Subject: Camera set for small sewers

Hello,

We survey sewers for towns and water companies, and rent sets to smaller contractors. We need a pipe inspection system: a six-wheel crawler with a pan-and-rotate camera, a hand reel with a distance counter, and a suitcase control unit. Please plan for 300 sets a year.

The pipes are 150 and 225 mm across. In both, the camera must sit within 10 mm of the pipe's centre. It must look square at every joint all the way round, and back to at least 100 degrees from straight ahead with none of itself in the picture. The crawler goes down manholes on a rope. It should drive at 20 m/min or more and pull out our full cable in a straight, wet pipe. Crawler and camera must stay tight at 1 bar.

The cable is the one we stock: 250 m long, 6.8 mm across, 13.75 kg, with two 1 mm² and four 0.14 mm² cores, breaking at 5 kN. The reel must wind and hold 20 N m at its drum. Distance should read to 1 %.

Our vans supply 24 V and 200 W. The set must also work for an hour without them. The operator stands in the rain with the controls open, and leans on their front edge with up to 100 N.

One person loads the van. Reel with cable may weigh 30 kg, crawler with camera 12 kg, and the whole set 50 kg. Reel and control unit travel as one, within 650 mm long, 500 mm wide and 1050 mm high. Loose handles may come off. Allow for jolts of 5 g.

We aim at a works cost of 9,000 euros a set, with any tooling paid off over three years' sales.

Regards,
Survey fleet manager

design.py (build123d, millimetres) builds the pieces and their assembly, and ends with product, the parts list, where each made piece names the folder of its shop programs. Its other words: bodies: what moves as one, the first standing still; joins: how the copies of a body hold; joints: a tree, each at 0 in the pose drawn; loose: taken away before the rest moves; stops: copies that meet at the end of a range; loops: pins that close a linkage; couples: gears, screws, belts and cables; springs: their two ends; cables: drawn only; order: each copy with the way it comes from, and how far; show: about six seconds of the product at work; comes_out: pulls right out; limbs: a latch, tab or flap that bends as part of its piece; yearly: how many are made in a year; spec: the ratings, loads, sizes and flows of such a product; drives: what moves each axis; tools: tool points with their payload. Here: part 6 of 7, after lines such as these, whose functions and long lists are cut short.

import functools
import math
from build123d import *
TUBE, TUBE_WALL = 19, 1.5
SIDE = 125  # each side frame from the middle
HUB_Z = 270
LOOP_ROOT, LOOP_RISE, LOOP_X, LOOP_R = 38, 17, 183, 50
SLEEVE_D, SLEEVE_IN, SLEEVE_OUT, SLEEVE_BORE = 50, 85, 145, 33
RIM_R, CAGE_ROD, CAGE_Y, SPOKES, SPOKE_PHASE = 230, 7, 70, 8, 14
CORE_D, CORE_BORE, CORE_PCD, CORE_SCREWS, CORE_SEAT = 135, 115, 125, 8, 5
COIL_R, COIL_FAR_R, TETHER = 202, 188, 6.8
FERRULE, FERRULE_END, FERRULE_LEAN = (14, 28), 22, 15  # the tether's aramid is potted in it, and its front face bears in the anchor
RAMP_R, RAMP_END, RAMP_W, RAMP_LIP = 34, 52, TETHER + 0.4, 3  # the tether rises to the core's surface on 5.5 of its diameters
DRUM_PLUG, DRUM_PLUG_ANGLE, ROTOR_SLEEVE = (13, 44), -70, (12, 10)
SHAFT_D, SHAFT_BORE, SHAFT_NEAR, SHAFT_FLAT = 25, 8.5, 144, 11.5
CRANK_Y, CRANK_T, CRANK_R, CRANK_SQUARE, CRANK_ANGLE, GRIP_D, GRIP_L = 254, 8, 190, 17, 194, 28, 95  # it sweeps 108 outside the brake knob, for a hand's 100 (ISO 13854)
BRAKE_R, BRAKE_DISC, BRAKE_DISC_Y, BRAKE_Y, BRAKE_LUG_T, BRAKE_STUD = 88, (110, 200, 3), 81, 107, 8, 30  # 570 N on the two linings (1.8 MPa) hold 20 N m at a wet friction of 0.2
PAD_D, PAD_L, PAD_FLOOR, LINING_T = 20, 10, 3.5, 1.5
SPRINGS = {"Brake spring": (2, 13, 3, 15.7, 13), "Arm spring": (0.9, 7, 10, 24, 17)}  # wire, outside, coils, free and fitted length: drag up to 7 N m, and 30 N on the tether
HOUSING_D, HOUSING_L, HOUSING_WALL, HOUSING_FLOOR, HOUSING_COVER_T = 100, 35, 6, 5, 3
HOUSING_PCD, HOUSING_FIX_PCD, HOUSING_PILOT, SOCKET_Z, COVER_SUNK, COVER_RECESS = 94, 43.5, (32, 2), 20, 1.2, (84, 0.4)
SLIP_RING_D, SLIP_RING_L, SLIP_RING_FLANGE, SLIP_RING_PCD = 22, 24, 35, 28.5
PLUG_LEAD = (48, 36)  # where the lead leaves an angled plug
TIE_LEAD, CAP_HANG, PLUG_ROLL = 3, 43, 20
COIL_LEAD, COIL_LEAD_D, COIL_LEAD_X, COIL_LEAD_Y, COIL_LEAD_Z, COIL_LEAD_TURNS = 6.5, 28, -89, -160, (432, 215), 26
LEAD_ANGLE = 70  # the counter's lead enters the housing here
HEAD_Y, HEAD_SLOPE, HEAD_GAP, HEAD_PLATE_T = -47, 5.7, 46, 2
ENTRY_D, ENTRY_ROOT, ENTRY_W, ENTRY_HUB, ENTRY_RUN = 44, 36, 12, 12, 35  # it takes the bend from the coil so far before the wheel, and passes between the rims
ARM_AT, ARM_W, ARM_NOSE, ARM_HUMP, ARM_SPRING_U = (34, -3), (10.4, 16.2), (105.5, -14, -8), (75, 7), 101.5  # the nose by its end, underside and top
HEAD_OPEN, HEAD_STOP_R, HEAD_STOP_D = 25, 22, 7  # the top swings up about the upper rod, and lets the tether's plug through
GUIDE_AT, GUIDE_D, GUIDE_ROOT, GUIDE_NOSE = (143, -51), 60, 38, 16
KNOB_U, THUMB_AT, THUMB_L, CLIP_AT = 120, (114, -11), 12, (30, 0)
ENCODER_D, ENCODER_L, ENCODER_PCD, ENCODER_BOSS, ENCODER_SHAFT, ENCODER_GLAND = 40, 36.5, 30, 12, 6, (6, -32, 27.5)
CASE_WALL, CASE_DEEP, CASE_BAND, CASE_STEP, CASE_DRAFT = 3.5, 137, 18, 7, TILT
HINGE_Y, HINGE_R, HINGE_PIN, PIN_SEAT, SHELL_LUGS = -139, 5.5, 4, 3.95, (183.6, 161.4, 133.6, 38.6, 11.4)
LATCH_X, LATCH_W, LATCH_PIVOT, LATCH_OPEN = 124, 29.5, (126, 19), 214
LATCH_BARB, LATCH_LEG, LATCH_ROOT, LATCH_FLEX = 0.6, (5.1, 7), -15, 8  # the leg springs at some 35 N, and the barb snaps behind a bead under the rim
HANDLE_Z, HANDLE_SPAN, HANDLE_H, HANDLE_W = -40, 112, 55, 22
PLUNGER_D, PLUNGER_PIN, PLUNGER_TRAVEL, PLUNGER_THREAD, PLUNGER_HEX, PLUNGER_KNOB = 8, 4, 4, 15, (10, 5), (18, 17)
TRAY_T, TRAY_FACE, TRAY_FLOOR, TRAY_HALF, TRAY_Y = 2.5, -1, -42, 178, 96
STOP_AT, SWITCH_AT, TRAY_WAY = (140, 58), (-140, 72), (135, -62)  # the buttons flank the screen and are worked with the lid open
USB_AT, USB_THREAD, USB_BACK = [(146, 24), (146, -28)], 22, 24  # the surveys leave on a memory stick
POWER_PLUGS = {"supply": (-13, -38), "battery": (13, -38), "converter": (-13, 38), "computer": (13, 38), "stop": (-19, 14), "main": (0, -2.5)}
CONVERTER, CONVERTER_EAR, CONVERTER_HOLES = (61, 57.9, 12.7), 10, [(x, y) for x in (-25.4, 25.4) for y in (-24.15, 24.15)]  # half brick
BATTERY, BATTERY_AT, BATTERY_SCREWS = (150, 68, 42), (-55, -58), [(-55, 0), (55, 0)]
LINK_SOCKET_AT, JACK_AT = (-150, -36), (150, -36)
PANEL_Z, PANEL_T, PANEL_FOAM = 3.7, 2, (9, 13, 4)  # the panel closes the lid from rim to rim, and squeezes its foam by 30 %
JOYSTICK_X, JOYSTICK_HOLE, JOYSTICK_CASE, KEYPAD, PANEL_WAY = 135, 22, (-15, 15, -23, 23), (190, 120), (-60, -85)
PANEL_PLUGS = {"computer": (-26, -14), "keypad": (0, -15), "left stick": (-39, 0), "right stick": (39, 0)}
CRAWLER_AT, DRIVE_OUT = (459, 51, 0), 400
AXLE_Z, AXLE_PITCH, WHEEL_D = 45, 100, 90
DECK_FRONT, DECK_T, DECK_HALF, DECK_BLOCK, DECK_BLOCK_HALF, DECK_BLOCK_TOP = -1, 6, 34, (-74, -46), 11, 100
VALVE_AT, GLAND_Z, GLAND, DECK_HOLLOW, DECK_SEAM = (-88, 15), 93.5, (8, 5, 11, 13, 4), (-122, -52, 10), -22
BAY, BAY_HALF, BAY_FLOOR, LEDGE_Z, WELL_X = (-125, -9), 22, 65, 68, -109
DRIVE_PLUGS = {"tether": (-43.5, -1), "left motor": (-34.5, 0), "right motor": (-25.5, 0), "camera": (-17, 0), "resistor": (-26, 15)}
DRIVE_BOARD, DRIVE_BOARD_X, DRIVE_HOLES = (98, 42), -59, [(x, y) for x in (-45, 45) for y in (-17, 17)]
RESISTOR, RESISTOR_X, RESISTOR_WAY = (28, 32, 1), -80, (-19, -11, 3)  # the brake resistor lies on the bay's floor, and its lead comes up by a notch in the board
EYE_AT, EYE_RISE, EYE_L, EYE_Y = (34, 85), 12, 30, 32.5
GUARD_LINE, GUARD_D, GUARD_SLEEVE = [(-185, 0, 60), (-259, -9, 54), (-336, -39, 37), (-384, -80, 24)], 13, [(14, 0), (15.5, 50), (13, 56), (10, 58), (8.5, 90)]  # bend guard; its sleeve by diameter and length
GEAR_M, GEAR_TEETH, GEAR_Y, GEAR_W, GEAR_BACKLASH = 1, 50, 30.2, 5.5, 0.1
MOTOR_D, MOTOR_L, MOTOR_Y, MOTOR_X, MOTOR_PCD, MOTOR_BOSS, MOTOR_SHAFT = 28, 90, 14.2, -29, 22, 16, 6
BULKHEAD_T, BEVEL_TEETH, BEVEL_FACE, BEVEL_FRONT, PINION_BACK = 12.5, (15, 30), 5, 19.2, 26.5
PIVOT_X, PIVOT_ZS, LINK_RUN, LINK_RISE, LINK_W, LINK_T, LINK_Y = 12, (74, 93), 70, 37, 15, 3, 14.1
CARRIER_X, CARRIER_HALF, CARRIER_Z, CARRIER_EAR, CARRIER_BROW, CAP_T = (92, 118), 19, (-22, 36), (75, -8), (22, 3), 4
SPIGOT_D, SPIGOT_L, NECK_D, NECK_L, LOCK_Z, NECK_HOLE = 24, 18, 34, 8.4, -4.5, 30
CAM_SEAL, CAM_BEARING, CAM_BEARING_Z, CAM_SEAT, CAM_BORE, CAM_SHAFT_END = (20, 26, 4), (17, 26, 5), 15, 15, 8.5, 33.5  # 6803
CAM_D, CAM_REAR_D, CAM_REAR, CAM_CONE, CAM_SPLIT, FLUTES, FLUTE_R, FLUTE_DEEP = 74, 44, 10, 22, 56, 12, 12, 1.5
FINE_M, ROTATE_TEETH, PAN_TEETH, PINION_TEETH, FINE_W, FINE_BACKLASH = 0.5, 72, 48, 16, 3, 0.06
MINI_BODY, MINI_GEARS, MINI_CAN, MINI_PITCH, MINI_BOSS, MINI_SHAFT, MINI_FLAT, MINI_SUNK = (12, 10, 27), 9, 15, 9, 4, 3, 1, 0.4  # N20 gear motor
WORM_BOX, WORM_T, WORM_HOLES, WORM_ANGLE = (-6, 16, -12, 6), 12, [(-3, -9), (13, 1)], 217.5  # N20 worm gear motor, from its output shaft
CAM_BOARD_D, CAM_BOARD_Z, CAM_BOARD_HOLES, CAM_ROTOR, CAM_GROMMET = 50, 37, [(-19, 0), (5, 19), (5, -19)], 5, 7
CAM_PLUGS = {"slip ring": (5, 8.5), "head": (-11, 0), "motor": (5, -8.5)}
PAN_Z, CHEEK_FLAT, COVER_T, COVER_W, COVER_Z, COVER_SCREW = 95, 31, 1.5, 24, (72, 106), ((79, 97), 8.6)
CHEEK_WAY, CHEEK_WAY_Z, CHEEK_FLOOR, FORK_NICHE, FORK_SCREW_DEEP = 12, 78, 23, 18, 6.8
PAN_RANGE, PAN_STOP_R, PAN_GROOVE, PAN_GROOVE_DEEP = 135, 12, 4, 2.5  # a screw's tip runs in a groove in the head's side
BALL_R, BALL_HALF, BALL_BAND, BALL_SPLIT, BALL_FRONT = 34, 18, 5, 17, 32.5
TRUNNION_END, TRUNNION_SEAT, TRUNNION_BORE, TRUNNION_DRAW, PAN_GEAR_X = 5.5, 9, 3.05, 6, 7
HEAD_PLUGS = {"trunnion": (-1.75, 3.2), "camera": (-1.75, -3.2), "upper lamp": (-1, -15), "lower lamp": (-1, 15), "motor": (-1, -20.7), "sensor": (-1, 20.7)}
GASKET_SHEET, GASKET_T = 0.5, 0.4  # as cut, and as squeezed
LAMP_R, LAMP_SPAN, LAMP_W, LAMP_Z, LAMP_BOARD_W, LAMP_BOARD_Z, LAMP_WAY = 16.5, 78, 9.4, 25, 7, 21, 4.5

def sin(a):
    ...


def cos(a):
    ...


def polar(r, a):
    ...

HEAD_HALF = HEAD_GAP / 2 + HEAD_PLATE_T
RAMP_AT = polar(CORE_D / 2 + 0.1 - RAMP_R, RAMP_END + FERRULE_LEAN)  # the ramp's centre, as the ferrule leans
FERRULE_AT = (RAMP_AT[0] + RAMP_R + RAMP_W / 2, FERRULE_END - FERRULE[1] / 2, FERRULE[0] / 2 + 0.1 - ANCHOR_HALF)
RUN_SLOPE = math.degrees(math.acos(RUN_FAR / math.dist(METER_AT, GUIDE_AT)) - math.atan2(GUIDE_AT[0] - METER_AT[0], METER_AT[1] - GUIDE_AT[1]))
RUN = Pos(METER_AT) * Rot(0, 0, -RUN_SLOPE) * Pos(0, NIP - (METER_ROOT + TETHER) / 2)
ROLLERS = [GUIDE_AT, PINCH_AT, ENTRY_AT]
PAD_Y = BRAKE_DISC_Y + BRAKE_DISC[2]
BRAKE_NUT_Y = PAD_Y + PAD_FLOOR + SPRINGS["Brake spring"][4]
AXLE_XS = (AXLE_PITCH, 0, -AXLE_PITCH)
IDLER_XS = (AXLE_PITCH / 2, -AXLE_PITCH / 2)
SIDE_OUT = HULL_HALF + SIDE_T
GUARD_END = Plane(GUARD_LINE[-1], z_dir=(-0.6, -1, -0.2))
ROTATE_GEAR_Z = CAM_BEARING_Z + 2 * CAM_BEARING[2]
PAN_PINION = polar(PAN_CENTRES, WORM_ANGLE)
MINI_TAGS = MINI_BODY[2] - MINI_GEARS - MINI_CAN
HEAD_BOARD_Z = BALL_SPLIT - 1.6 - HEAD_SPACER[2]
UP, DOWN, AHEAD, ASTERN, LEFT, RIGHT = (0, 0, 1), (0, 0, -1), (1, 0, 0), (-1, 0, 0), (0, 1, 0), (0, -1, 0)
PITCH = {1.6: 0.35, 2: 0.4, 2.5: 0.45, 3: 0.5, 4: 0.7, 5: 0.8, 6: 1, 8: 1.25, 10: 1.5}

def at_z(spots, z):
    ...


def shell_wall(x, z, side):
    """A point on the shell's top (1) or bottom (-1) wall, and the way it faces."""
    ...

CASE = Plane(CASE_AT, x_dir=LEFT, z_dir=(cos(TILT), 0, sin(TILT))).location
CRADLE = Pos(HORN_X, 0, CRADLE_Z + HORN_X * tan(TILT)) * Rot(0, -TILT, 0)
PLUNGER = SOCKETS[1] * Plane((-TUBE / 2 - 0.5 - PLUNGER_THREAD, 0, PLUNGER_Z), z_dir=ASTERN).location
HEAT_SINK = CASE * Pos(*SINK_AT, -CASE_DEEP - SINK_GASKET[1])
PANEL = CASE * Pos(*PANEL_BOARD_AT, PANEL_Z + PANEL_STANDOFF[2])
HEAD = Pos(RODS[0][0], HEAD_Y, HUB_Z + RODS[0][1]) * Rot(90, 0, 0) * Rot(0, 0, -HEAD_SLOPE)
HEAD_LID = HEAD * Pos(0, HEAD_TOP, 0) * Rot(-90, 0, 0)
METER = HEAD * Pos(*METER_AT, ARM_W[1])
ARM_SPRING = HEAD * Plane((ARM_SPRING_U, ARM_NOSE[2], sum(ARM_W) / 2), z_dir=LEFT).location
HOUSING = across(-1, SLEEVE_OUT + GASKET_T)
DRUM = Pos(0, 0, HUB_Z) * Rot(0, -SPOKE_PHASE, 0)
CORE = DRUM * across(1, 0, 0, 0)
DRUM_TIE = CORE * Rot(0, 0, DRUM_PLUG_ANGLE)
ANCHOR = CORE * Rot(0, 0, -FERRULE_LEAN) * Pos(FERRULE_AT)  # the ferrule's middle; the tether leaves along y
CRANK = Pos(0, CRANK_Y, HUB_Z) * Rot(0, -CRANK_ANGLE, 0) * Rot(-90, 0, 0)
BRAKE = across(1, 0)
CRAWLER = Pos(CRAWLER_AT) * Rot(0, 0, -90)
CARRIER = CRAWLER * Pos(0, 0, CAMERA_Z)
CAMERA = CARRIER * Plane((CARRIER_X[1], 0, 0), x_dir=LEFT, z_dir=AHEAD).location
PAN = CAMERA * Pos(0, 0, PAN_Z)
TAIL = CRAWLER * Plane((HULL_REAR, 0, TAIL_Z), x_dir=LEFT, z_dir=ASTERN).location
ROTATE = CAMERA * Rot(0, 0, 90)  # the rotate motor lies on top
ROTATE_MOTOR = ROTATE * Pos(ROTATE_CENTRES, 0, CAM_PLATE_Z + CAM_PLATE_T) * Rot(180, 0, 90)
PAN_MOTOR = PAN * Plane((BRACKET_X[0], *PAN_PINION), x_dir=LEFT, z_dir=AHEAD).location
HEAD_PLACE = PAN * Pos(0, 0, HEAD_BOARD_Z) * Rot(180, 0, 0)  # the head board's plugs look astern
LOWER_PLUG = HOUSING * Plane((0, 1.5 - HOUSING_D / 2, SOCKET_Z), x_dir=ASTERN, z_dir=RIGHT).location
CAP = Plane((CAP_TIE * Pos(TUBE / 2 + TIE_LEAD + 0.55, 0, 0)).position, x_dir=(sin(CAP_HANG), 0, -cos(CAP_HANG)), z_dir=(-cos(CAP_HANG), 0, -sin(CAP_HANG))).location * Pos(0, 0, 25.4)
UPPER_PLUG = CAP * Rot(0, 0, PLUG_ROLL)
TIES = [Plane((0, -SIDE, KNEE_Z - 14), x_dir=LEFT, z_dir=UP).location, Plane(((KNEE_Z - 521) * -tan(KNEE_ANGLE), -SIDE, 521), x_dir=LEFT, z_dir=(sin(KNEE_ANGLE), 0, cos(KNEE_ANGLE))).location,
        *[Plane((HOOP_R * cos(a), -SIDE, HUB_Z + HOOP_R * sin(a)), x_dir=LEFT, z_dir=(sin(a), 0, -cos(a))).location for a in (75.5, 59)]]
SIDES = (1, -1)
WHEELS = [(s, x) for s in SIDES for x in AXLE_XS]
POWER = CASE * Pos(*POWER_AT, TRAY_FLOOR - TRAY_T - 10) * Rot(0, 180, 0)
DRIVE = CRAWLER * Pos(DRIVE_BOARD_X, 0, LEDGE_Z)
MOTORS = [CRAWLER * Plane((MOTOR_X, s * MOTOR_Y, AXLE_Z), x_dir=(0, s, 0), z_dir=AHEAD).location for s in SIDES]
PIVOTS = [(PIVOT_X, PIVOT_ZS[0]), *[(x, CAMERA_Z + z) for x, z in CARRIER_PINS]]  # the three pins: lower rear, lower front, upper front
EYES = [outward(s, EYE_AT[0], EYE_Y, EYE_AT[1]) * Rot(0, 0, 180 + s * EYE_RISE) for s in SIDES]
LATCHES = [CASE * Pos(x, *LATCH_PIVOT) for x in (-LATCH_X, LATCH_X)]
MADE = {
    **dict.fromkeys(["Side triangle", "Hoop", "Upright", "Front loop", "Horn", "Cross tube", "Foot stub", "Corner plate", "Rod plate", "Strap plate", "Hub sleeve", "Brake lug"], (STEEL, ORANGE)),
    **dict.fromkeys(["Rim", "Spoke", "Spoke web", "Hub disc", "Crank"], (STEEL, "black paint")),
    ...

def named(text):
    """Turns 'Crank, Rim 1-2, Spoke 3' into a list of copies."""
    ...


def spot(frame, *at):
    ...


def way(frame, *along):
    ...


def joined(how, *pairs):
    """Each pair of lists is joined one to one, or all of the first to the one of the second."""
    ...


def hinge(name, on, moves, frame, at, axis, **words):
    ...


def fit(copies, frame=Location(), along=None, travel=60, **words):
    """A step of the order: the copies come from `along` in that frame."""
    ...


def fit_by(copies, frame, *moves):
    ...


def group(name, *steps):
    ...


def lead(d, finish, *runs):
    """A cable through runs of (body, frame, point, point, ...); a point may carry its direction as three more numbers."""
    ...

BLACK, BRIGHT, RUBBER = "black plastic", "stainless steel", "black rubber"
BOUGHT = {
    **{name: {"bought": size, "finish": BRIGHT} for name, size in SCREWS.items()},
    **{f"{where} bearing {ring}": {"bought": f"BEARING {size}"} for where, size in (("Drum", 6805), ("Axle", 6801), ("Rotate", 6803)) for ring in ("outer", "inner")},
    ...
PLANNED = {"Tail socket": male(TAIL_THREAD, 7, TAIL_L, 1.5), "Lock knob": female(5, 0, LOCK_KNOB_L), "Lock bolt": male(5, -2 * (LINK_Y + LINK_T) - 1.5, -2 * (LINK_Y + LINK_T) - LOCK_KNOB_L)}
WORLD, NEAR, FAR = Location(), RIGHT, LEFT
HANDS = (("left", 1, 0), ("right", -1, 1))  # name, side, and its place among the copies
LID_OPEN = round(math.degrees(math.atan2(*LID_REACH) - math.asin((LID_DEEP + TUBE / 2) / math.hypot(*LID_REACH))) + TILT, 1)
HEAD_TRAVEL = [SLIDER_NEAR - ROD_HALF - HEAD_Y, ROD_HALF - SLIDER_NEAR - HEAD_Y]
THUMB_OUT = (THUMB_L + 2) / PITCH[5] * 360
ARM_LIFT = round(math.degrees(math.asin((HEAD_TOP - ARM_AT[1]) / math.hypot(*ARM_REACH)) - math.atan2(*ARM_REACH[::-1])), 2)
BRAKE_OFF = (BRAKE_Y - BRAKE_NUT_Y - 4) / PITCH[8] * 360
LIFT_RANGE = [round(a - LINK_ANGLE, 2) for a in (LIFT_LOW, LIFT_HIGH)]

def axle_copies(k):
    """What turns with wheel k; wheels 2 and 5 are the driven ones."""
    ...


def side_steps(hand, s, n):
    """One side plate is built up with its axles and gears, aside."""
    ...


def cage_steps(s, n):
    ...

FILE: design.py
def coil_turn(k):
    """A quarter turn of the coiled lead, with its direction."""
    (top, bottom), r, a = COIL_LEAD_Z, COIL_LEAD_D / 2, 180 + 90 * k
    fall = (top - bottom) / COIL_LEAD_TURNS
    return (COIL_LEAD_X + r * cos(a), COIL_LEAD_Y + r * sin(a), top - fall * k / 4, -r * sin(a), r * cos(a), -fall / (2 * math.pi))


def on_board(plugs, name, rise, *along):
    return (*plugs[name], rise, *along)


CABLE, WIRE, ORANGE_CABLE = "black rubber", "red plastic", "#f85c18 plastic"
TOP, BOTTOM = (shell_wall(0, HANDLE_Z, side)[1] for side in SIDES)
RAMP_WAY = RAMP_R + RAMP_W / 2
TIE_WAY = (TUBE + TIE_LEAD) / 2
SLACK = [(r * cos(a), y, HUB_Z + r * sin(a)) for r, a, y in ((240, 57, -86), (238, 47, -86), (238, 42, -86), (238, 35, -88), (238, 33.5, -99), (238, 35, -110), (243, 41, -111), (264, 48, -112), (271, 54, -113.5))]  # the counter's lead, for the head's travel

product = {
    "name": "Pipe inspection crawler system",
    "yearly": 300,
    "pieces": {**{name: {"folder": name.lower().replace(" ", "_"), "material": material, "finish": finish, **({"threads": PLANNED[name]} if name in PLANNED else {})} for name, (material, finish) in MADE.items()}, **BOUGHT},
    "bodies": {
        "frame": named("Upright"),
        "drum": named(f"Rim 1-2, Spoke 1-{2 * SPOKES}, Spoke web 1-{SPOKES}, Hub disc 1-2, Drum core, Core screw 1-{CORE_SCREWS}, Disc spacer 1-{CORE_SCREWS}, Brake disc, Brake disc screw 1-{CORE_SCREWS}, Tether coil, Drum shaft, "
                      "Disc set screw 1-2, Drum bearing inner 1-2, Drum circlip 1-2, Crank hub, Crank, Crank washer, Crank screw, Grip screw, Grip nut, Drum slip rotor, Rotor sleeve, "
                      "Tether anchor, Anchor screw 1-4, Tether ferrule, Ferrule screw, Drum plug, Drum tie"),
        "grip": named("Crank grip"),
        "brake": named("Brake knob, Brake nut"),
        "counter": named("Head plate 1-2, Slider 1-2, Roller pin 1-3, Head screw 1-6, Head floor, Floor screw 1-4"),
        "counter top": named("Nose block, Rear block, Head stop screw 1-2, Arm screw, Arm spring, Head top, Top screw 1-4, Ball knob, Counter connector, Clip screw"),
        "near thumb screw": named("Thumb screw 1"),
        "far thumb screw": named("Thumb screw 2"),
        "wheel arm": named("Wheel arm, Encoder, Encoder screw 1-2"),
        "measuring wheel": named("Measuring wheel, Encoder shaft, Wheel set screw"),
        "guide roller": named("Guide roller"),
        "pinch roller": named("Pinch roller"),
        "entry roller": named("Entry roller"),
        "case catch": named("Plunger pin"),
        "lid": named("Case lid, Lid seal, Latch pin 1-2, Latch O-ring 1-4, Control panel, Panel seal, Panel screw 1-10, Panel screw seal 1-10, Panel standoff 1-4, Panel board, Panel board screw 1-4, Grommet, Keypad, "
                     "Joystick 1-2, Joystick gasket 1-2, Joystick screw 1-4"),
        "near latch": named("Latch 1"),
        "far latch": named("Latch 2"),
        "hull": named("Hull, Left side plate, Right side plate, Side seal 1-2, Side screw 1-24, Nose cover 1-2, Nose screw 1-4, Drive board, Drive board screw 1-4, Deck seal, Deck cover, Deck screw 1-6, Hull valve, Gland 1, "
                      "Tail socket, Tail O-ring, Tail insert, Tail screw 1-4, Tether plug, Plug O-ring, Bend guard, Eye screw 1-2, Motor bulkhead, Bulkhead screw 1-3, Drive motor 1-2, Motor screw 1-8, "
                      "Bulkhead dowel 1-2, Side dowel 1-4, Pilot bush 1-2, Pinion bearing cup 1-2, Brake resistor, Resistor screw, Hull converter, Gap pad, "
                      "Bearing cartridge 1-6, Axle bearing outer 1-12, Shaft seal 1-6, Idler pin 1-4, Lift base, Base screw 1-2, Friction washer 1-2"),
        **{f"{hand} {which} axle": axle_copies(3 * n + k) for hand, s, n in HANDS for k, which in enumerate(("front", "middle", "rear"), 1)},
        **{f"{hand} {which} idler": named(f"Idler gear {2 * n + k}, Idler bush {2 * n + k}") for hand, s, n in HANDS for k, which in enumerate(("front", "rear"), 1)},
        **{f"{hand} motor shaft": named(f"Drive motor shaft {n + 1}, Bevel pinion {n + 1}, Pinion bearing needles {n + 1}") for hand, s, n in HANDS},
        **{f"{hand} eye": named(f"Loop eye {n + 1}") for hand, s, n in HANDS},
        "upper links": named("Lift link 3-4, Lift pin 3, Link screw 3, Link screw 6, Lock bolt"),
        "lower links": named("Lift link 1-2, Lift pin 1-2, Link screw 1-2, Link screw 4-5"),
        "lock knob": named("Lock knob"),
        "carrier": named("Carrier, Carrier cap, Cap screw 1-2, Gland 2, Camera socket, Key pin, Camera lock screw, Camera shaft, Thrust washer, Camera plug, Spigot O-ring, Rotate bearing inner 1-2, Rotate gear, Rotate clutch, Rotate circlip, Camera slip ring"),
        "camera body": named("Camera housing, Rotate seal, Rotate bearing outer 1-2, Camera slip rotor, Rotor grommet, Camera valve, Motor plate, Plate screw 1-3, Rotate motor, Rotate motor screw 1-2, Board spacer 1-3, Camera board, "
                             "Camera board screw 1-3, Fork, Fork O-ring, Fork screw 1-4, Trunnion 1-2, Trunnion O-ring 1-2, Trunnion liner, Cheek gasket 1-2, Cheek cover 1-2, Cheek screw 1-8, Guard 1-2, Guard screw 1-4, "
                             "Pan gear, Pan clutch, Pan magnet, Pan stop screw, Pan stop seal, Pan bearing inner 1-2"),
        "rotate motor shaft": named("Rotate motor shaft, Fine pinion 1"),
        "camera head": named("Head shell, Pan seal 1-2, Pan bearing outer 1-2, Pan bracket, Pan sensor, Bracket screw 1-2, Pan motor, Pan motor screw 1-2, Bezel gasket, Bezel, Bezel screw 1-2, Camera module, Module screw 1-2, "
                             "Head spacer 1-2, Head board, Lens window, Lens ring, Lamp board 1-2, Lamp window 1-2"),
        "pan motor shaft": named("Pan motor shaft, Fine pinion 2"),
    },
    "joins": [
        # frame and cages are MIG welded in jigs
        *joined("weld", ("Side triangle 1-2", "Hub sleeve 1-2"), ("Hub sleeve 1-2", "Upright"), ("Hoop 1-2", "Upright"), ("Hoop 1-2", "Side triangle 1-2"), ("Front loop", "Upright"), ("Horn 1-2", "Upright"),
                ("Cross tube 1-2", "Side triangle 1"), ("Cross tube 1-2", "Side triangle 2"), ("Foot stub 1-2", "Side triangle 1"), ("Foot stub 3-4", "Side triangle 2"), ("Corner plate 1-2", "Side triangle 1-2"),
                ("Rod plate 1-2", "Hoop 1-2"), ("Strap plate 1-2", "Upright"), ("Brake lug", "Hub sleeve 2"),
                *[(f"Spoke {SPOKES * n + 1}-{SPOKES * (n + 1)}", f"{to} {n + 1}") for n in (0, 1) for to in ("Hub disc", "Rim")],
                *[(f"Spoke web 1-{SPOKES}", to) for to in ("Hub disc 2", f"Spoke {SPOKES + 1}-{2 * SPOKES}", f"Spoke {SPOKES + 2}-{2 * SPOKES}, Spoke {SPOKES + 1}")]),
        # the hinge and latch pins bite with their knurls; the soft cap is pushed over its plug
        *joined("press", ("Drum bearing outer 1-2", "Hub sleeve 1-2"), ("Drum seal 1-2", "Hub sleeve 1-2"), ("Link plug 2", "Plug cap"), ("Board spacer 1-3", "Motor plate"),
                ("Hinge pin 1-2", "Case shell"), ("Middle hinge pin 1-2", "Case shell"), ("Latch pin 1-2", "Case lid"), ("Panel standoff 1-4", "Control panel"), ("Rod O-ring", "Guide rod 1"),
                ("Idler pin 1-2", "Left side plate"), ("Idler pin 3-4", "Right side plate"), ("Idler bush 1-4", "Idler gear 1-4"), ("Axle bearing outer 1-12", "Bearing cartridge 1-6"),
                ("Shaft seal 1-6", "Bearing cartridge 1-6"), ("Lock bolt", "Lift link 4"), ("Rotate bearing outer 1-2", "Camera housing"),
                ("Side dowel 1-4", "Hull"), ("Bulkhead dowel 1-2", "Hull"), ("Pilot bush 1-2", "Hull"), ("Pinion bearing cup 1-2", "Motor bulkhead"), ("Key pin", "Carrier"), ("Rotate seal", "Camera housing"),
                ("Trunnion 1-2", "Fork"), ("Trunnion liner", "Trunnion 2"), ("Pan bearing outer 1-2", "Head shell"), ("Pan seal 1-2", "Head shell"), ("Lens ring", "Bezel")),
        # slip clutches, and the rubber that turns the slip rings' rotors and lets them find their own centre
        *joined("press", ("Rotate clutch", "Camera shaft"), ("Rotate clutch", "Rotate gear"), ("Pan clutch", "Trunnion 1"), ("Pan clutch", "Pan gear"), ("Camera slip rotor", "Rotor grommet"),
                ("Rotor sleeve", "Drum shaft"), ("Drum slip rotor", "Rotor sleeve")),
        # connector inserts, windows and lamp boards are potted in epoxy
        *joined("glue", ("Tail insert", "Tail socket"), ("Camera socket", "Carrier"), ("Camera plug", "Camera shaft"), ("Lens window", "Bezel"), ("Lamp board 1-2", "Bezel"), ("Lamp window 1-2", "Bezel"),
                ("Pan magnet", "Trunnion 1"), ("Pan sensor", "Pan motor"), ("Brake lining", "Brake caliper"), ("Horn socket 1-2", "Case shell")),
        # self-adhesive
        *joined("glue", ("Keypad", "Control panel"), ("Tray seal, Screen seal", "Screen tray"), ("Lid seal, Panel seal", "Case lid"), ("Gap pad", "Hull converter")),
        *joined("solder", ("Hull converter", "Drive board")),
        # retaining compound, which also seals the cartridges
        *joined("glue", ("Bearing cartridge 1-3", "Left side plate"), ("Bearing cartridge 4-6", "Right side plate"), ("Drum bearing inner 1-2", "Drum shaft"), ("Brake nut", "Brake knob"),
                ("Camera slip ring", "Camera shaft"), ("Bevel pinion 1-2", "Drive motor shaft 1-2"), ("Fine pinion 1-2", "Rotate motor shaft, Pan motor shaft")),
        *joined("overmould", ("Tyre 1-6", "Wheel hub 1-6")),
        *joined("tie", ("Cable tie 1-2", "Upright"), ("Cable tie 3-4", "Hoop 1"), ("Cable tie 5", "Upright"), ("Cable tie 5", "Plug cap"), ("Drum tie", "Drum shaft"), ("Drum tie", "Drum plug")),
        *joined("rests", ("Horn socket 1-2", "Horn 1-2")),  # the plunger locks the case there
    ],
    "joints": [
        hinge("drum", "frame", "drum", WORLD, (0, 0, HUB_Z), FAR, holds_by=named("Brake pad, Brake disc"), after={"brake": BRAKE_OFF}),
        hinge("grip", "drum", "grip", CRANK, (CRANK_R, 0, GRIP_L / 2), UP),
        {**hinge("brake", "frame", "brake", BRAKE, (BRAKE_R, 0, BRAKE_Y), UP), "type": "screw", "pitch": PITCH[8], "range": [0, BRAKE_OFF]},
        {**hinge("lay", "frame", "counter", HEAD, (0, 0, 0), DOWN), "type": "slide", "range": HEAD_TRAVEL},
        *[hinge(name, "counter", name, HEAD, (*at, 0), UP) for name, at in zip(("guide roller", "pinch roller", "entry roller"), ROLLERS)],
        hinge("counter top", "counter", "counter top", HEAD, (0, 0, 0), UP, range=[0, HEAD_OPEN], holds_by=named("Thumb screw 1, Head plate 1"), after={"near thumb screw": THUMB_OUT, "far thumb screw": THUMB_OUT}),
        *[{**hinge(name, "counter top", name, HEAD, (*THUMB_AT, s * HEAD_HALF), (0, 0, s)), "type": "screw", "pitch": PITCH[5], "range": [0, THUMB_OUT], "comes_out": True}
          for s, name in zip(SIDES, ("near thumb screw", "far thumb screw"))],
        hinge("wheel arm", "counter top", "wheel arm", HEAD, (*ARM_AT, sum(ARM_W) / 2), UP, range=[0, ARM_LIFT]),
        hinge("measuring wheel", "wheel arm", "measuring wheel", METER, (0, 0, 0), UP),
        {**hinge("case catch", "frame", "case catch", PLUNGER, (0, 0, 0), UP), "type": "slide", "range": [0, PLUNGER_TRAVEL]},
        hinge("lid", "frame", "lid", CASE, (0, HINGE_Y, 0), AHEAD, range=[0, LID_OPEN], holds_by=named("Latch 1, Case shell"), after={"near latch": 60, "far latch": 60}),
        *[hinge(name, "lid", name, frame, (0, 0, 0), AHEAD, range=[0, LATCH_OPEN], holds_by=named(f"Latch {k}, Case shell"), after={f"{name} hook": LATCH_FLEX})
          for k, name, frame in zip((1, 2), ("near latch", "far latch"), LATCHES)],
        # only the tether ties the crawler to the reel: it steers freely and goes 250 m
        {**hinge("travel", "frame", "hull", CRAWLER, (0, 0, AXLE_Z), AHEAD), "type": "slide", "range": [0, DRIVE_OUT], "loose": True},
        *[hinge(f"{hand} {name}", "hull", f"{hand} {which} axle", CRAWLER, (x, s * SIDE_OUT, AXLE_Z), LEFT) for hand, s, n in HANDS
          for name, which, x in zip(("front wheel", "wheels", "rear wheel"), ("front", "middle", "rear"), AXLE_XS)],
        *[hinge(f"{hand} {which} idler", "hull", f"{hand} {which} idler", CRAWLER, (x, s * GEAR_Y, AXLE_Z), LEFT) for hand, s, n in HANDS for which, x in zip(("front", "rear"), IDLER_XS)],
        *[hinge(f"{hand} motor", "hull", f"{hand} motor shaft", MOTORS[n], (0, 0, 0), UP) for hand, s, n in HANDS],
        *[hinge(f"{hand} eye", "hull", f"{hand} eye", EYES[n], (0, 0, 0), UP, slack=True) for hand, s, n in HANDS],
        hinge("lift", "hull", "upper links", CRAWLER, (PIVOT_X, 0, PIVOT_ZS[1]), RIGHT, range=LIFT_RANGE, holds_by=named("Friction washer 1, Lift link 3"), after={"lift lock": 180}),
        hinge("lower links", "hull", "lower links", CRAWLER, (PIVOT_X, 0, PIVOT_ZS[0]), RIGHT),
        hinge("level", "upper links", "carrier", CRAWLER, (PIVOTS[2][0], 0, PIVOTS[2][1]), RIGHT),
        {**hinge("lift lock", "upper links", "lock knob", CRAWLER, (PIVOT_X, LINK_Y + LINK_T, PIVOT_ZS[1]), LEFT), "type": "screw", "pitch": PITCH[5], "range": [0, 360]},
        hinge("rotate", "carrier", "camera body", CAMERA, (0, 0, ROTATE_GEAR_Z), UP),

        hinge("rotate motor", "camera body", "rotate motor shaft", ROTATE_MOTOR, (0, 0, 0), DOWN),
        hinge("pan", "camera body", "camera head", PAN, (0, 0, 0), AHEAD, range=[-PAN_RANGE, PAN_RANGE]),
        hinge("pan motor", "camera head", "pan motor shaft", PAN_MOTOR, (0, 0, 0), UP),
    ],
    "limbs": [{"name": f"{name} hook", "of": f"Latch-{k}", "box": [[-LATCH_W, -5, -35], [LATCH_W, 10, LATCH_ROOT]], "at": spot(LATCHES[k - 1], 0, sum(LATCH_LEG) / 2, LATCH_ROOT), "axis": way(CASE, *AHEAD), "range": [0, LATCH_FLEX]}
              for k, name in enumerate(("near latch", "far latch"), 1)],
    "springs": [{"copy": "Brake spring-1", "from": ["frame", spot(BRAKE, BRAKE_R, 0, PAD_Y + PAD_FLOOR)], "to": ["brake", spot(BRAKE, BRAKE_R, 0, BRAKE_NUT_Y)]},
                {"copy": "Arm spring-1", "from": ["wheel arm", spot(ARM_SPRING, 0, 0, 0)], "to": ["counter top", spot(ARM_SPRING, 0, 0, SPRINGS["Arm spring"][4])]}],
    "stops": [{"joint": "lay", "at": at, "between": named(f"Slider {k}, Rod plate {k}")} for k, at in enumerate(HEAD_TRAVEL, 1)]
    + [{"joint": "counter top", "at": at, "between": named("Head stop screw 1, Head plate 1")} for at in (0, HEAD_OPEN)]
    + [{"joint": "wheel arm", "at": at, "between": named(f"Wheel arm, {other}")} for at, other in ((0, "Nose block"), (ARM_LIFT, "Head top"))]
    + [{"joint": "lid", "at": LID_OPEN, "between": named("Case lid, Front loop")}]
    + [{"joint": "lift", "at": at, "between": named(f"Lift link 1, {other}")} for at, other in zip(LIFT_RANGE, ("Hull", "Lift link 3"))]
    + [{"joint": "pan", "at": s * PAN_RANGE, "between": named("Head shell, Pan stop screw")} for s in SIDES]
    + [{"joint": "brake", "at": BRAKE_OFF, "between": named("Brake nut, Brake lug")}],
    "loops": [{"between": ["carrier", "lower links"], "at": spot(CRAWLER, PIVOTS[1][0], 0, PIVOTS[1][1]), "axis": way(CRAWLER, *RIGHT)}],
    "couples": [
        *[{"follows": f"{hand} motor", "drive": f"{hand} wheels", "ratio": s * BEVEL_TEETH[1] / BEVEL_TEETH[0], "between": named(f"Bevel pinion {n + 1}, Crown gear {n + 1}")} for hand, s, n in HANDS],
        *[{"follows": f"{hand} {which} idler", "drive": f"{hand} wheels", "ratio": -1, "between": named(f"Idler gear {2 * n + k}, Axle gear {3 * n + 2}")} for hand, s, n in HANDS for k, which in ((1, "front"), (2, "rear"))],
        *[{"follows": f"{hand} {which} wheel", "drive": f"{hand} {which} idler", "ratio": -1, "between": named(f"Axle gear {3 * n + 2 * k - 1}, Idler gear {2 * n + k}")} for hand, s, n in HANDS for k, which in ((1, "front"), (2, "rear"))],
        {"follows": "rotate motor", "drive": "rotate", "ratio": ROTATE_TEETH / PINION_TEETH, "between": named("Fine pinion 1, Rotate gear")},
        {"follows": "pan motor", "drive": "pan", "ratio": PAN_TEETH / PINION_TEETH, "between": named("Fine pinion 2, Pan gear")},
    ],
    "drives": [
        *[{"joint": f"{hand} wheels", "by": named(f"Drive motor {n + 1}, Drive motor shaft {n + 1}"), "rated": 3, "peak": 4.5, "speed": 480} for hand, s, n in HANDS],
        {"joint": "rotate", "by": named("Rotate motor, Rotate motor shaft"), "rated": 0.26, "peak": 0.5, "speed": 40},
        {"joint": "pan", "by": named("Pan motor, Pan motor shaft"), "rated": 0.22, "peak": 0.45, "speed": 60},
    ],
    "tools": [{"on": "Carrier cap-1", "at": spot(CARRIER, 105, 0, CARRIER_Z[1] + CAP_T), "payload_kg": 0.5}, {"on": "Lens ring-1", "at": spot(PAN, 0, 0, BALL_FRONT), "payload_kg": 0}],  # the extra lamp; the view
    # Rails: 24 V 8.5 A from the supply jack or the battery, through diodes, a 10 A fuse and the main switch, feeds the panel computer (0.8 A) and the relay.
    # While a supply is plugged in, a MOSFET holds the battery off the rail, and it only charges, with a pause while the converter draws over 2 A; it takes over when the supply fails.
    # The stop button opens the relay's coil, and so cuts the converter: 96 V 1.85 A, isolated, by link lead, drum slip ring and tether (8.8 ohms), to the drive board.
    # At the crawler, pulling 70 N takes 57 W (0.63 A), both motors at their rating with all lamps 100 W (1.17 A), and the most that the drive board allows 123 W (1.48 A, 83 V left).
    # Drive board: 24 V 5 A for the two wheel motors (a DRV8871 each, held to 2.4 A; encoders to the processor, in the motor leads), 12 V 1 A for the camera lead, 3.3 V for
    # processor, CAN, inclinometer and pressure sensor. The processor reads the tether's voltage and the rail's current, and slows the wheels to keep it under 4.5 A.
    # When the reel winds the crawler back, a comparator switches the brake resistor on at 28 V, also with the supply off: 3.5 A, for the 2.2 A at which the tyres slide.
    # Camera board: 12 V to the rotate and pan motors (TB6612, 0.2 A each), the camera module and, through a MOSFET, the two lamp boards (0.14 A each); 3.3 V and I2C to the
    # focus motor, the pan sensor, the camera's pressure sensor and the inclinometer that gives the rotate angle.
    # Head board: the ten wires from the camera board end in its plug, and camera module, pan motor, pan sensor and each lamp board have a plug of their own on it. The wires
    # (0.03 mm2, 1.8 across together) pass the trunnion one by one with their crimp contacts on, and are then clicked into the housing; the bezel comes off with three plugs drawn.
    # Panel board: 5 V 0.1 A by USB from the computer, for keypad and joysticks; its other two USB ports (5 V 0.5 A each) go to the sockets beside the screen.
    # The counter's encoder goes to the computer. CAN and video take the tether's other two pairs,
    # isolated at the computer; the crawler's transceivers bear 25 V of common mode, for the 6.5 V that the return core drops.
    "cables": [
        lead(TETHER, ORANGE_CABLE, ("frame", WORLD, (-10, HEAD_Y, HUB_Z + COIL_R - 2, 1, 0, 0)), ("counter", HEAD * RUN, (-ENTRY_RUN - 30, -2.5, 0), (-ENTRY_RUN, 0, 0, *AHEAD), (0, 0, 0, *AHEAD)),
             ("counter", HEAD * Pos(GUIDE_AT) * Rot(0, 0, -RUN_SLOPE), (0, (GUIDE_ROOT + TETHER) / 2, 0, *AHEAD)),
             ("frame", WORLD, (329, -40, 404), (362, -35, 359), (381, -30, 293), (379, -30, 229), (355, -30, 149), (299, -40, 54),
              *at_z([(246, -105), (215, -232), (156, -297), (45, -328), (-93, -324), (-225, -292), (-326, -225), (-405, -125), (-437, -23), (-432, 44), (-385, 158), (-190, 345), (51, 452), (210, 488)], TETHER / 2 + 0.5)),
             ("hull", CRAWLER * GUARD_END.location, (0, 0, GUARD_SLEEVE[-1][1] - 1, *DOWN))),
        lead(COIL_LEAD, ORANGE_CABLE, ("frame", UPPER_PLUG, (PLUG_LEAD[0], 0, PLUG_LEAD[1], *AHEAD)), ("frame", WORLD, (-107, -152, 462), *[coil_turn(k) for k in range(1, 4 * COIL_LEAD_TURNS)], (-100, -160, 198), (-78, -164, 183)),
             ("frame", LOWER_PLUG, (PLUG_LEAD[0], 0, PLUG_LEAD[1] + 3, *ASTERN))),
        lead(6, "white plastic", ("left eye", EYES[0], (EYE_L, 0, 0, *AHEAD)), ("hull", CRAWLER, (-22, 29, 100), (-42, 0, 110, *RIGHT), (-22, -29, 100)), ("right eye", EYES[1], (EYE_L, 0, 0, *ASTERN))),  # lowering loop, coated wire rope
        lead(4, CABLE, ("wheel arm", METER, (*ENCODER_GLAND, *RIGHT)), ("counter top", HEAD, (62, -47, HEAD_HALF + 14), (44, -25, HEAD_HALF + 6), (44, 8, HEAD_HALF + 3)), ("counter top", HEAD_LID, (44, -10, 12), (CLIP_AT[0] - 6, 0, 9, *ASTERN))),
        lead(TIE_LEAD, CABLE, ("counter top", HEAD_LID, (CLIP_AT[0] - 54, -18, HEAD_PLATE_T + 10, *RIGHT)), ("frame", WORLD, *SLACK), *[("frame", TIES[k], (TIE_WAY, 0, 0, *DOWN)) for k in (3, 2, 1, 0)],
             ("frame", WORLD, (6, TIE_WAY - SIDE, 340)), ("frame", HOUSING, (*polar(36, LEAD_ANGLE), -8, *UP), (*polar(36, LEAD_ANGLE), HOUSING_FLOOR + 3, *UP), (30, 0, 22), (12, -22, SOCKET_Z), (0, 11.5 - HOUSING_D / 2, SOCKET_Z, *RIGHT))),
        lead(3, WIRE, ("frame", HOUSING, (-3, 11.5 - HOUSING_D / 2, SOCKET_Z, *LEFT), (-2, -SLIP_RING_D / 2, SOCKET_Z, *LEFT))),
        lead(3, WIRE, ("drum", CORE, (0, 0, 11 - SLEEVE_OUT - GASKET_T - HOUSING_FLOOR, *UP), (0, 0, -18, *UP), (12, 0, -6, *AHEAD), (28, 2, 12), (27, -6, 36)), ("drum", DRUM_TIE, ((SHAFT_D + DRUM_PLUG[0]) / 2, 0, DRUM_PLUG[1] / 2, *DOWN))),
        lead(4, WIRE, ("drum", DRUM_TIE, ((SHAFT_D + DRUM_PLUG[0]) / 2, 0, -DRUM_PLUG[1] / 2, *DOWN)), ("drum", CORE, (9, -23, -42)),
             ("drum", ANCHOR, (-30, -27, -16), (-13, -27, 0, *AHEAD), (0, -FERRULE[1] / 2, 0, *LEFT))),
        lead(TETHER, ORANGE_CABLE, ("drum", ANCHOR, (0, FERRULE[1] / 2, 0, *LEFT)), ("drum", ANCHOR * Pos(-RAMP_WAY, RAMP_AT[1] - FERRULE_AT[1]), *[(*polar(RAMP_WAY, a), 0, *polar(1, a + 90), 0) for a in (0, 30)])),
        # control unit
        lead(4, WIRE, ("frame", CASE, (*JACK_AT, 13 - CASE_DEEP, *UP), (100, -45, -85), (-100, -45, -85)), ("frame", POWER, on_board(POWER_PLUGS, "supply", 8, *DOWN))),
        *[lead(2.5, colour, ("frame", CASE, (BATTERY_AT[0] - BATTERY[0] / 2, -45 + 2 * s, -99, *ASTERN), (-148, -41 + 2 * s, -90)), ("frame", POWER * Pos(2 * s, 0, 0), on_board(POWER_PLUGS, "battery", 8, *DOWN))) for s, colour in zip(SIDES, (WIRE, BLACK))],
        lead(4, WIRE, ("frame", POWER, on_board(POWER_PLUGS, "converter", 8, *UP)), ("frame", CASE, (-100, 30, -88), (40, -15, -88)), ("frame", HEAT_SINK, (-24, 10, CONVERTER[2], *DOWN))),
        lead(3, WIRE, ("frame", HEAT_SINK, (24, 10, CONVERTER[2], *UP)), ("frame", CASE, (80, -30, -92), (20, -14, -94), (-110, -14, -94), (*LINK_SOCKET_AT, 10 - CASE_DEEP, *DOWN))),
        lead(3, WIRE, ("frame", POWER, on_board(POWER_PLUGS, "computer", 8, *UP)), ("frame", CASE, (-125, 48, -86), (-85, 50, -62, *AHEAD))),
        lead(4, WIRE, ("frame", POWER, on_board(POWER_PLUGS, "main", 8, *UP)), ("frame", CASE, (-146, 20, -92), (-142, 55, -92), (*SWITCH_AT, TRAY_FLOOR - 26, *UP))),
        lead(2, WIRE, ("frame", POWER, on_board(POWER_PLUGS, "stop", 8, *UP)), ("frame", CASE, (-90, 28, -94), (100, 45, -94), (*STOP_AT, TRAY_FLOOR - 32, *UP))),
        lead(4, CABLE, ("frame", CASE, (LINK_SOCKET_AT[0] + 4, LINK_SOCKET_AT[1], 10 - CASE_DEEP, *UP), (-136, -52, -88), (-110, -57, -72), (-85, -55, -66, *AHEAD))),
        *[lead(4, CABLE, ("frame", CASE, (x, y, TRAY_FLOOR - USB_BACK, *DOWN), (x - 22, y, -84), (x - 45, y, -69), (85, y, -66, *ASTERN))) for x, y in USB_AT],
        # the lid's lead lies in a loop in the tray, 320 long for the 230 that the open lid takes
        lead(4, CABLE, ("frame", CASE, (85, -55, -62, *AHEAD), (120, -60, -62), (*TRAY_WAY, TRAY_FLOOR, *UP), (112, -72, -18), (0, -72, -18)),
             ("lid", CASE, (-72, -48, -18), (-100, -64, -18), (-80, -84, -16), (*PANEL_WAY, PANEL_Z, *UP), (-46, -72, 15)), ("lid", PANEL, on_board(PANEL_PLUGS, "computer", 4, *LEFT))),
        lead(0.3, "clear", ("lid", CASE, (0, 8 - KEYPAD[1] / 2, PANEL_Z, *UP)), ("lid", PANEL, (0, -24, 1.5), on_board(PANEL_PLUGS, "keypad", 2.6, *LEFT))),
        *[lead(2.5, WIRE, ("lid", CASE, (s * (JOYSTICK_X - 15), 0, 12, -s, 0, 0)), ("lid", PANEL, on_board(PANEL_PLUGS, f"{hand} stick", 4, -s, 0, 0))) for hand, s in (("left", -1), ("right", 1))],
        # crawler
        lead(2.5, WIRE, ("hull", TAIL, (0, 0, 0, *DOWN), (0, 0, -9, *DOWN)), ("hull", CRAWLER, (-115, 0, 70), (-109, 0, 80.5)), ("hull", DRIVE, on_board(DRIVE_PLUGS, "tether", 6, *DOWN))),
        *[lead(2, WIRE, ("hull", DRIVE, on_board(DRIVE_PLUGS, f"{hand} motor", 6, *UP)), ("hull", CRAWLER, (-102, s * 7, 81, *ASTERN), (-114, s * 11, 73), (-115, s * MOTOR_Y, AXLE_Z + MOTOR_D / 2 - 1.5, *DOWN))) for hand, s, n in HANDS],
        lead(1.8, WIRE, ("hull", DRIVE, on_board(DRIVE_PLUGS, "resistor", 6, *UP), (-19, 18, 10.5), (sum(RESISTOR_WAY[:2]) / 2, DRIVE_BOARD[1] / 2 - 1, 1, *DOWN)),
             ("hull", CRAWLER, (RESISTOR_X + 6, RESISTOR[1] / 2, BAY_FLOOR + RESISTOR[2], *RIGHT))),
        # between its glands the camera lead arches 140 long, for the 120 that the lowest lift takes
        lead(4, CABLE, ("hull", DRIVE, on_board(DRIVE_PLUGS, "camera", 4, *UP)), ("hull", CRAWLER, (-66, 0, 84), (DECK_BLOCK[1] - 5, 0, GLAND_Z, *AHEAD), (DECK_BLOCK[1] + GLAND[3], 0, GLAND_Z, *AHEAD), (-14, 0, 112, 0.15, 0, 1), (12, 0, 138, *AHEAD)),
             ("carrier", CARRIER, (38, 0, 18, 0.2, 0, -1), (CARRIER_EAR[0] - GLAND[3], 0, 0, *AHEAD), (CARRIER_X[1] - SPIGOT_L - 8, 0, 0, *AHEAD))),
        # camera
        lead(2, WIRE, ("carrier", CAMERA, (0, 0, 6 - SPIGOT_L, *UP), (0, 0, CAM_SHAFT_END - 16, *UP))),
        lead(1.5, WIRE, ("camera body", ROTATE, (0, 0, CAM_BOARD_Z + 4, *UP), (0, 0, CAM_BOARD_Z + 6, *UP), (2.5, 4.25, CAM_BOARD_Z + 11), on_board(CAM_PLUGS, "slip ring", CAM_BOARD_Z + 6, *DOWN))),
        lead(1, WIRE, ("camera body", ROTATE, on_board(CAM_PLUGS, "motor", CAM_BOARD_Z + 6, *UP), (12, -5, CAM_SPLIT - 1)), ("camera body", ROTATE_MOTOR, (4, 0, 1 - MINI_BODY[2], *RIGHT))),
        lead(1.8, WIRE, ("camera body", ROTATE, on_board(CAM_PLUGS, "head", CAM_BOARD_Z + 6, *UP)),
             ("camera body", CAMERA, (-12, -6, CAM_SPLIT - 6), (-CHEEK_FLOOR - 1, 0, CAM_SPLIT + 1, *UP), (-CHEEK_FLOOR - 1, 0, CHEEK_WAY_Z, *UP), (-CHEEK_FLOOR - 4.5, 0, PAN_Z - 6, *UP), (-CHEEK_FLOOR, 0, PAN_Z, *AHEAD),
              (-TRUNNION_END, 0, PAN_Z, *AHEAD)), ("camera head", HEAD_PLACE, on_board(HEAD_PLUGS, "trunnion", 5, *DOWN))),
        lead(1.4, WIRE, ("camera head", HEAD_PLACE, on_board(HEAD_PLUGS, "camera", 5, *UP)), ("camera head", PAN, (-4.5, 7.5, 3.5), (-8.3, 10.5, 9), (-7.8, 10.3, HEAD_BOARD_Z), (-7, 10, BALL_SPLIT - 1.6, *UP))),
        lead(1, WIRE, ("camera head", HEAD_PLACE, on_board(HEAD_PLUGS, "motor", 5, *UP)), ("camera head", PAN_MOTOR, (WORM_BOX[1] + MINI_CAN + MINI_TAGS - 1, -1.1, -WORM_T / 2, *RIGHT))),
        lead(1, WIRE, ("camera head", HEAD_PLACE, on_board(HEAD_PLUGS, "sensor", 5, *UP)), ("camera head", PAN, (-1, -15, 1), (0, -7, 1), (0, -3, PAN_PINION[1] + WORM_BOX[3] + 1, *DOWN))),
        *[lead(1, WIRE, ("camera head", HEAD_PLACE, on_board(HEAD_PLUGS, f"{which} lamp", 5, *UP)),
               ("camera head", PAN, (-4.8, s * 15, 3.6), (-8.5, s * 15.5, 8), (-8, s * 16, HEAD_BOARD_Z + 0.5), (-3.5, s * LAMP_R, BALL_SPLIT - 1.8), (0, s * LAMP_R, LAMP_BOARD_Z - 2, *UP), (0, s * LAMP_R, LAMP_BOARD_Z, *UP)))
          for s, which in zip(SIDES, ("upper", "lower"))],
    ],
    "order": [
        # reel
        fit("Side triangle 1"), fit("Hub sleeve 1", WORLD, NEAR, 90), fit("Cross tube 1-2", WORLD, FAR, 40), fit("Side triangle 2", WORLD, FAR, 40), fit("Hub sleeve 2", WORLD, FAR, 90), fit("Brake lug", WORLD, AHEAD),
        fit("Upright", WORLD, UP), fit("Hoop 1-2", WORLD, AHEAD, 300), fit("Front loop", WORLD, (cos(LOOP_RISE), 0, sin(LOOP_RISE)), 300), fit("Horn 1", CRADLE, (0, -2, 1)), fit("Horn 2", CRADLE, (0, 2, 1)),
        fit("Foot stub 1-4", WORLD, DOWN), fit("Corner plate 1, Rod plate 1", WORLD, NEAR), fit("Corner plate 2, Rod plate 2", WORLD, FAR), fit("Strap plate 1-2", WORLD, ASTERN), fit("Rubber foot 1-4", WORLD, DOWN),
        group("wheel arm", fit("Wheel arm"), fit("Encoder, Encoder shaft", HEAD, UP), fit("Encoder screw 1-2", HEAD, DOWN), fit("Measuring wheel", HEAD, DOWN), fit("Wheel set screw", HEAD, AHEAD, 90)),
        group("counter top", fit("Rear block"), fit("@wheel arm", HEAD, UP), fit("Arm screw", HEAD, UP), fit("Nose block", HEAD, AHEAD), fit("Arm spring", HEAD_LID, UP), fit("Head top", HEAD_LID, UP),
              fit("Top screw 1-4", HEAD_LID, UP), fit("Ball knob, Counter connector", HEAD_LID, UP), fit("Clip screw", HEAD_LID, UP)),
        group("counter", fit("Head plate 1"), fit("Slider 1-2, Roller pin 2-3", HEAD, DOWN, 90), fit("Head screw 2-3", HEAD, UP), fit("Pinch roller, Entry roller", HEAD, DOWN), fit("Head floor", HEAD, AHEAD, 120),
              fit("Floor screw 1-2", HEAD, UP), fit("Roller pin 1", HEAD, DOWN, 90), fit("Head screw 1", HEAD, UP), fit("Guide roller", HEAD, DOWN),
              fit("@counter top", HEAD, DOWN, 140, turn={"at": spot(HEAD, 0, 0, 0), "axis": way(HEAD, *UP), "angle": HEAD_OPEN}),
              fit("Head plate 2", HEAD, DOWN, 90), fit("Head stop screw 1, Thumb screw 1", HEAD, UP), fit("Head screw 4-6, Floor screw 3-4, Head stop screw 2, Thumb screw 2", HEAD, DOWN), fit("Guide rod 1-2", HEAD, DOWN, 260), fit("Rod O-ring", HEAD, DOWN)),
        fit_by("@counter", WORLD, (-110, 0, -85), (0, -400, 0)), fit("Rod screw 1-2", WORLD, NEAR), fit("Rod screw 3-4", WORLD, FAR),
        cage_steps(-1, 0), cage_steps(1, 1),
        group("drum", fit("Drum core"), fit("@cage 1", WORLD, NEAR), fit("@cage 2", WORLD, FAR), fit(f"Core screw 1-{CORE_SCREWS}", WORLD, NEAR), fit(f"Disc spacer 1-{CORE_SCREWS}", WORLD, FAR),
              fit("Brake disc", WORLD, FAR), fit(f"Brake disc screw 1-{CORE_SCREWS}", WORLD, FAR)),
        group("caliper", fit("Brake caliper"), *[fit(copy, WORLD, FAR) for copy in ("Brake lining", "Brake pad", "Brake spring")]),
        fit("Brake knob", WORLD, FAR), fit("Brake nut", WORLD, NEAR), fit("@caliper", WORLD, NEAR), fit("Caliper screw 1-2", WORLD, FAR),
        fit("Drum seal 1", WORLD, FAR), fit("Drum seal 2", WORLD, NEAR), fit("Drum bearing outer 1, Drum bearing inner 1", WORLD, NEAR), fit("Drum bearing outer 2, Drum bearing inner 2", WORLD, FAR), fit("@drum", WORLD, ASTERN, 520), fit("Drum shaft", WORLD, FAR, 320),
        fit("Drum circlip 1", WORLD, NEAR), fit("Drum circlip 2", WORLD, FAR), fit("Disc set screw 1", DRUM, AHEAD, 90), fit_by("Disc set screw 2", DRUM, (18, 0, 0), (0, 15, 0), (0, 0, 120)), fit("Rotor sleeve", WORLD, NEAR),
        fit("Crank hub", WORLD, FAR), fit("Crank", WORLD, FAR), fit("Crank washer", WORLD, FAR), fit("Crank screw", WORLD, FAR, 120), group("grip", fit("Crank grip"), fit("Grip screw", WORLD, FAR)), fit("@grip", WORLD, FAR), fit("Grip nut", WORLD, NEAR, 8),
        fit("Housing gasket", WORLD, NEAR), fit("Hub housing", WORLD, NEAR), fit("Housing screw 1-3, Housing grommet", WORLD, NEAR), fit("Drum slip ring, Drum slip rotor", WORLD, NEAR), fit("Slip ring screw 1-3", WORLD, NEAR), fit("Link socket 1", WORLD, DOWN),
        group("housing cover", fit("Housing cover"), fit("Cover O-ring", WORLD, FAR)), fit("@housing cover", WORLD, NEAR), fit("Cover screw 1-4", WORLD, NEAR), fit("Link plug 1", WORLD, DOWN),
        # the tether is anchored and plugged in through the core's window, and is changed the same way
        fit("Drum plug", DRUM, AHEAD, 100), fit("Drum tie", in_place="tied"), group("anchor", fit("Tether anchor"), fit("Tether ferrule", ANCHOR, DOWN), fit("Ferrule screw", ANCHOR, ASTERN)),
        fit("@anchor", DRUM, AHEAD), fit("Anchor screw 1-4", DRUM, AHEAD),
        fit("Tether coil", in_place="wound"), fit("Cable tie 1-5", in_place="tied"),
        fit("Plug cap", in_place="threaded"), fit("Link plug 2", CAP, UP),
        # control unit
        group("tray", fit("Screen tray"), fit("Screen seal", CASE, DOWN), fit("Panel computer, Standoff 1-4", CASE, DOWN), fit("Computer screw 1-4, Power tray screw 1-4, Stop button, Main switch, USB socket 1-2, Tray grommet, Tray seal", CASE, UP, 80),
              fit("Panel nut 2-3, USB nut 1-2", CASE, DOWN), fit("Power board", CASE, DOWN), fit("Power board screw 1-4", CASE, DOWN)),
        group("panel", fit("Control panel"), fit("Panel standoff 1-4", CASE, DOWN), fit("Joystick gasket 1-2", CASE, UP), fit("Joystick 1-2, Panel board", CASE, UP), fit("Panel board screw 1-4", CASE, UP),
              fit("Joystick screw 1-4, Grommet, Keypad", CASE, DOWN)),
        group("heat sink", fit("Heat sink"), fit("Sink gasket, Converter", CASE, UP), fit("Converter screw 1-4", CASE, UP)),
        group("lid", fit("Case lid"), *[fit(copies, CASE, DOWN) for copies in ("Lid seal, Panel seal", "@panel", "Panel screw seal 1-10", "Panel screw 1-10")]),
        group("control unit", fit("Case shell"), fit("Handle", CASE, TOP), *[fit(copies, CASE, -Vector(TOP)) for copies in ("Handle seal 1-2", "Handle screw 1-2")], fit("Case foot 1-2", CASE, BOTTOM), fit("Foot screw 1-4", CASE, -Vector(BOTTOM)),
              fit("Horn socket 1-2", CASE, RIGHT, 120), fit("Socket seal 1-2", CASE, DOWN), fit("Socket screw 1-2", CASE, DOWN), fit("@heat sink", CASE, DOWN), fit("Sink screw 1-6", CASE, UP, 160),
              fit("Battery", CASE, UP, 160), fit("Battery seal 1-2, Supply jack, Case socket", CASE, DOWN), fit("Battery screw 1-2", CASE, DOWN), fit("Jack nut, Panel nut 1", CASE, UP, 160), fit("@tray", CASE, UP, 120), fit("Tray screw 1-4", CASE, UP),
              fit("@lid", CASE, UP), *[step for k, s in enumerate((-1, 1), 1) for step in (fit(f"Hinge pin {k}", CASE, (s, 0, 0), 120), fit_by(f"Middle hinge pin {k}", CASE, (35 * s, 0, 0), (0, -60, 0)))],
              fit("Latch 1-2", CASE, LEFT), fit("Latch O-ring 1-4", CASE, LEFT), fit("Latch pin 1", CASE, ASTERN, 130), fit("Latch pin 2", CASE, AHEAD, 130)),
        fit("@control unit", CRADLE, UP, 120), fit("Plunger body, Plunger pin", PLUNGER, UP, 30),
        # crawler
        group("motors", fit("Motor bulkhead"), *[fit(f"Pinion bearing cup {k}, Pinion bearing needles {k}", CRAWLER, AHEAD) for k in (1, 2)],
              *[fit(f"Drive motor {k}, Drive motor shaft {k}", CRAWLER, ASTERN) for k in (1, 2)], fit("Motor screw 1-8", CRAWLER, AHEAD), fit("Bevel pinion 1-2", CRAWLER, AHEAD)),
        *[step for hand in HANDS for step in side_steps(*hand)],
        group("tail", fit("Tail socket"), fit("Tail insert", TAIL, DOWN), fit("Tail O-ring", TAIL, DOWN)),
        group("tether end", fit("Tether plug, Bend guard"), fit("Plug O-ring", TAIL, DOWN)),
        group("deck", fit("Deck cover"), fit("Hull valve", CRAWLER, UP), fit("Gland 1", CRAWLER, AHEAD)),
        group("drive board", fit("Drive board"), fit("Hull converter", CRAWLER, UP), fit("Gap pad", CRAWLER, UP)),
        group("lift", fit("Lift base"), fit("Lift pin 1", CRAWLER, LEFT), fit("Friction washer 1", CRAWLER, LEFT), fit("Friction washer 2", CRAWLER, RIGHT), fit("Lift link 2, Lift link 4", CRAWLER, RIGHT),
              fit("Link screw 4, Lock bolt", CRAWLER, RIGHT), fit("Lift pin 2-3", CRAWLER, LEFT), fit("Link screw 5-6", CRAWLER, RIGHT), fit("Carrier", CRAWLER, LEFT), fit("Lift link 1, Lift link 3", CRAWLER, LEFT),
              fit("Link screw 1-3, Lock knob", CRAWLER, LEFT), fit("Camera socket", CRAWLER, AHEAD), fit("Key pin", CRAWLER, DOWN), fit_by("Gland 2", CRAWLER, (-10, 0, 0), (-12, 0, 0), (0, 0, 60)), fit("Carrier cap", CRAWLER, UP), fit("Cap screw 1-2", CRAWLER, UP)),
        *[group(f"wheel {k}", fit(f"Wheel hub {k}"), fit(f"Tyre {k}", CRAWLER, (0, s, 0))) for k, (s, x) in enumerate(WHEELS, 1)],
        group("bezel", fit("Bezel"), fit("Lens window, Lamp board 1-2", PAN, UP), fit("Lens ring, Lamp window 1-2", PAN, UP), *[fit(copies, PAN, DOWN) for copies in ("Camera module", "Head spacer 1-2", "Head board", "Module screw 1-2")]),
        group("pan drive", fit("Pan bracket"), fit("Pan motor, Pan motor shaft", PAN, ASTERN), fit("Pan motor screw 1-2", PAN, AHEAD), fit("Fine pinion 2", PAN, AHEAD), fit("Pan sensor", PAN, UP)),
        group("pan gear", fit("Pan gear"), fit("Pan clutch", PAN, AHEAD)), group("trunnion", fit("Trunnion 1"), fit("Pan magnet", PAN, ASTERN), fit("Trunnion O-ring 1", PAN, ASTERN)),
        group("wire trunnion", fit("Trunnion 2"), fit("Trunnion O-ring 2", PAN, AHEAD)),
        group("head", fit("Head shell"), *[step for k, s in enumerate(SIDES, 1) for step in (fit(f"Pan bearing outer {k}, Pan bearing inner {k}", PAN, (s, 0, 0)), fit(f"Pan seal {k}", PAN, (s, 0, 0)))],
              fit("@pan drive", PAN, UP), fit("Bracket screw 1-2", PAN, UP), fit_by("@pan gear", PAN, (0, 3, 3), (0, 0, 50))),
        group("fork", fit("Fork"), fit("@head", PAN, UP, 80), fit("@trunnion", PAN, AHEAD), fit("@wire trunnion", PAN, ASTERN), fit("Trunnion liner", PAN, ASTERN), fit("Pan stop seal", PAN, AHEAD), fit("Pan stop screw", PAN, AHEAD),
              fit("Bezel gasket", PAN, UP), fit("@bezel", PAN, UP), fit("Bezel screw 1-2", PAN, UP),
              *[fit(copies, PAN, (s, 0, 0)) for k, s in enumerate(SIDES, 1) for copies in (f"Cheek gasket {k}", f"Cheek cover {k}", f"Cheek screw {4 * k - 3}-{4 * k}")], fit("Guard 1-2", PAN, UP), fit("Guard screw 1-4", PAN, UP), fit("Fork O-ring", PAN, DOWN)),
        group("rotate drive", fit("Motor plate"), fit("Board spacer 1-3", CAMERA, DOWN), fit("Rotate motor, Rotate motor shaft", CAMERA, UP), fit("Rotate motor screw 1-2", CAMERA, DOWN), fit("Fine pinion 1", CAMERA, DOWN)),
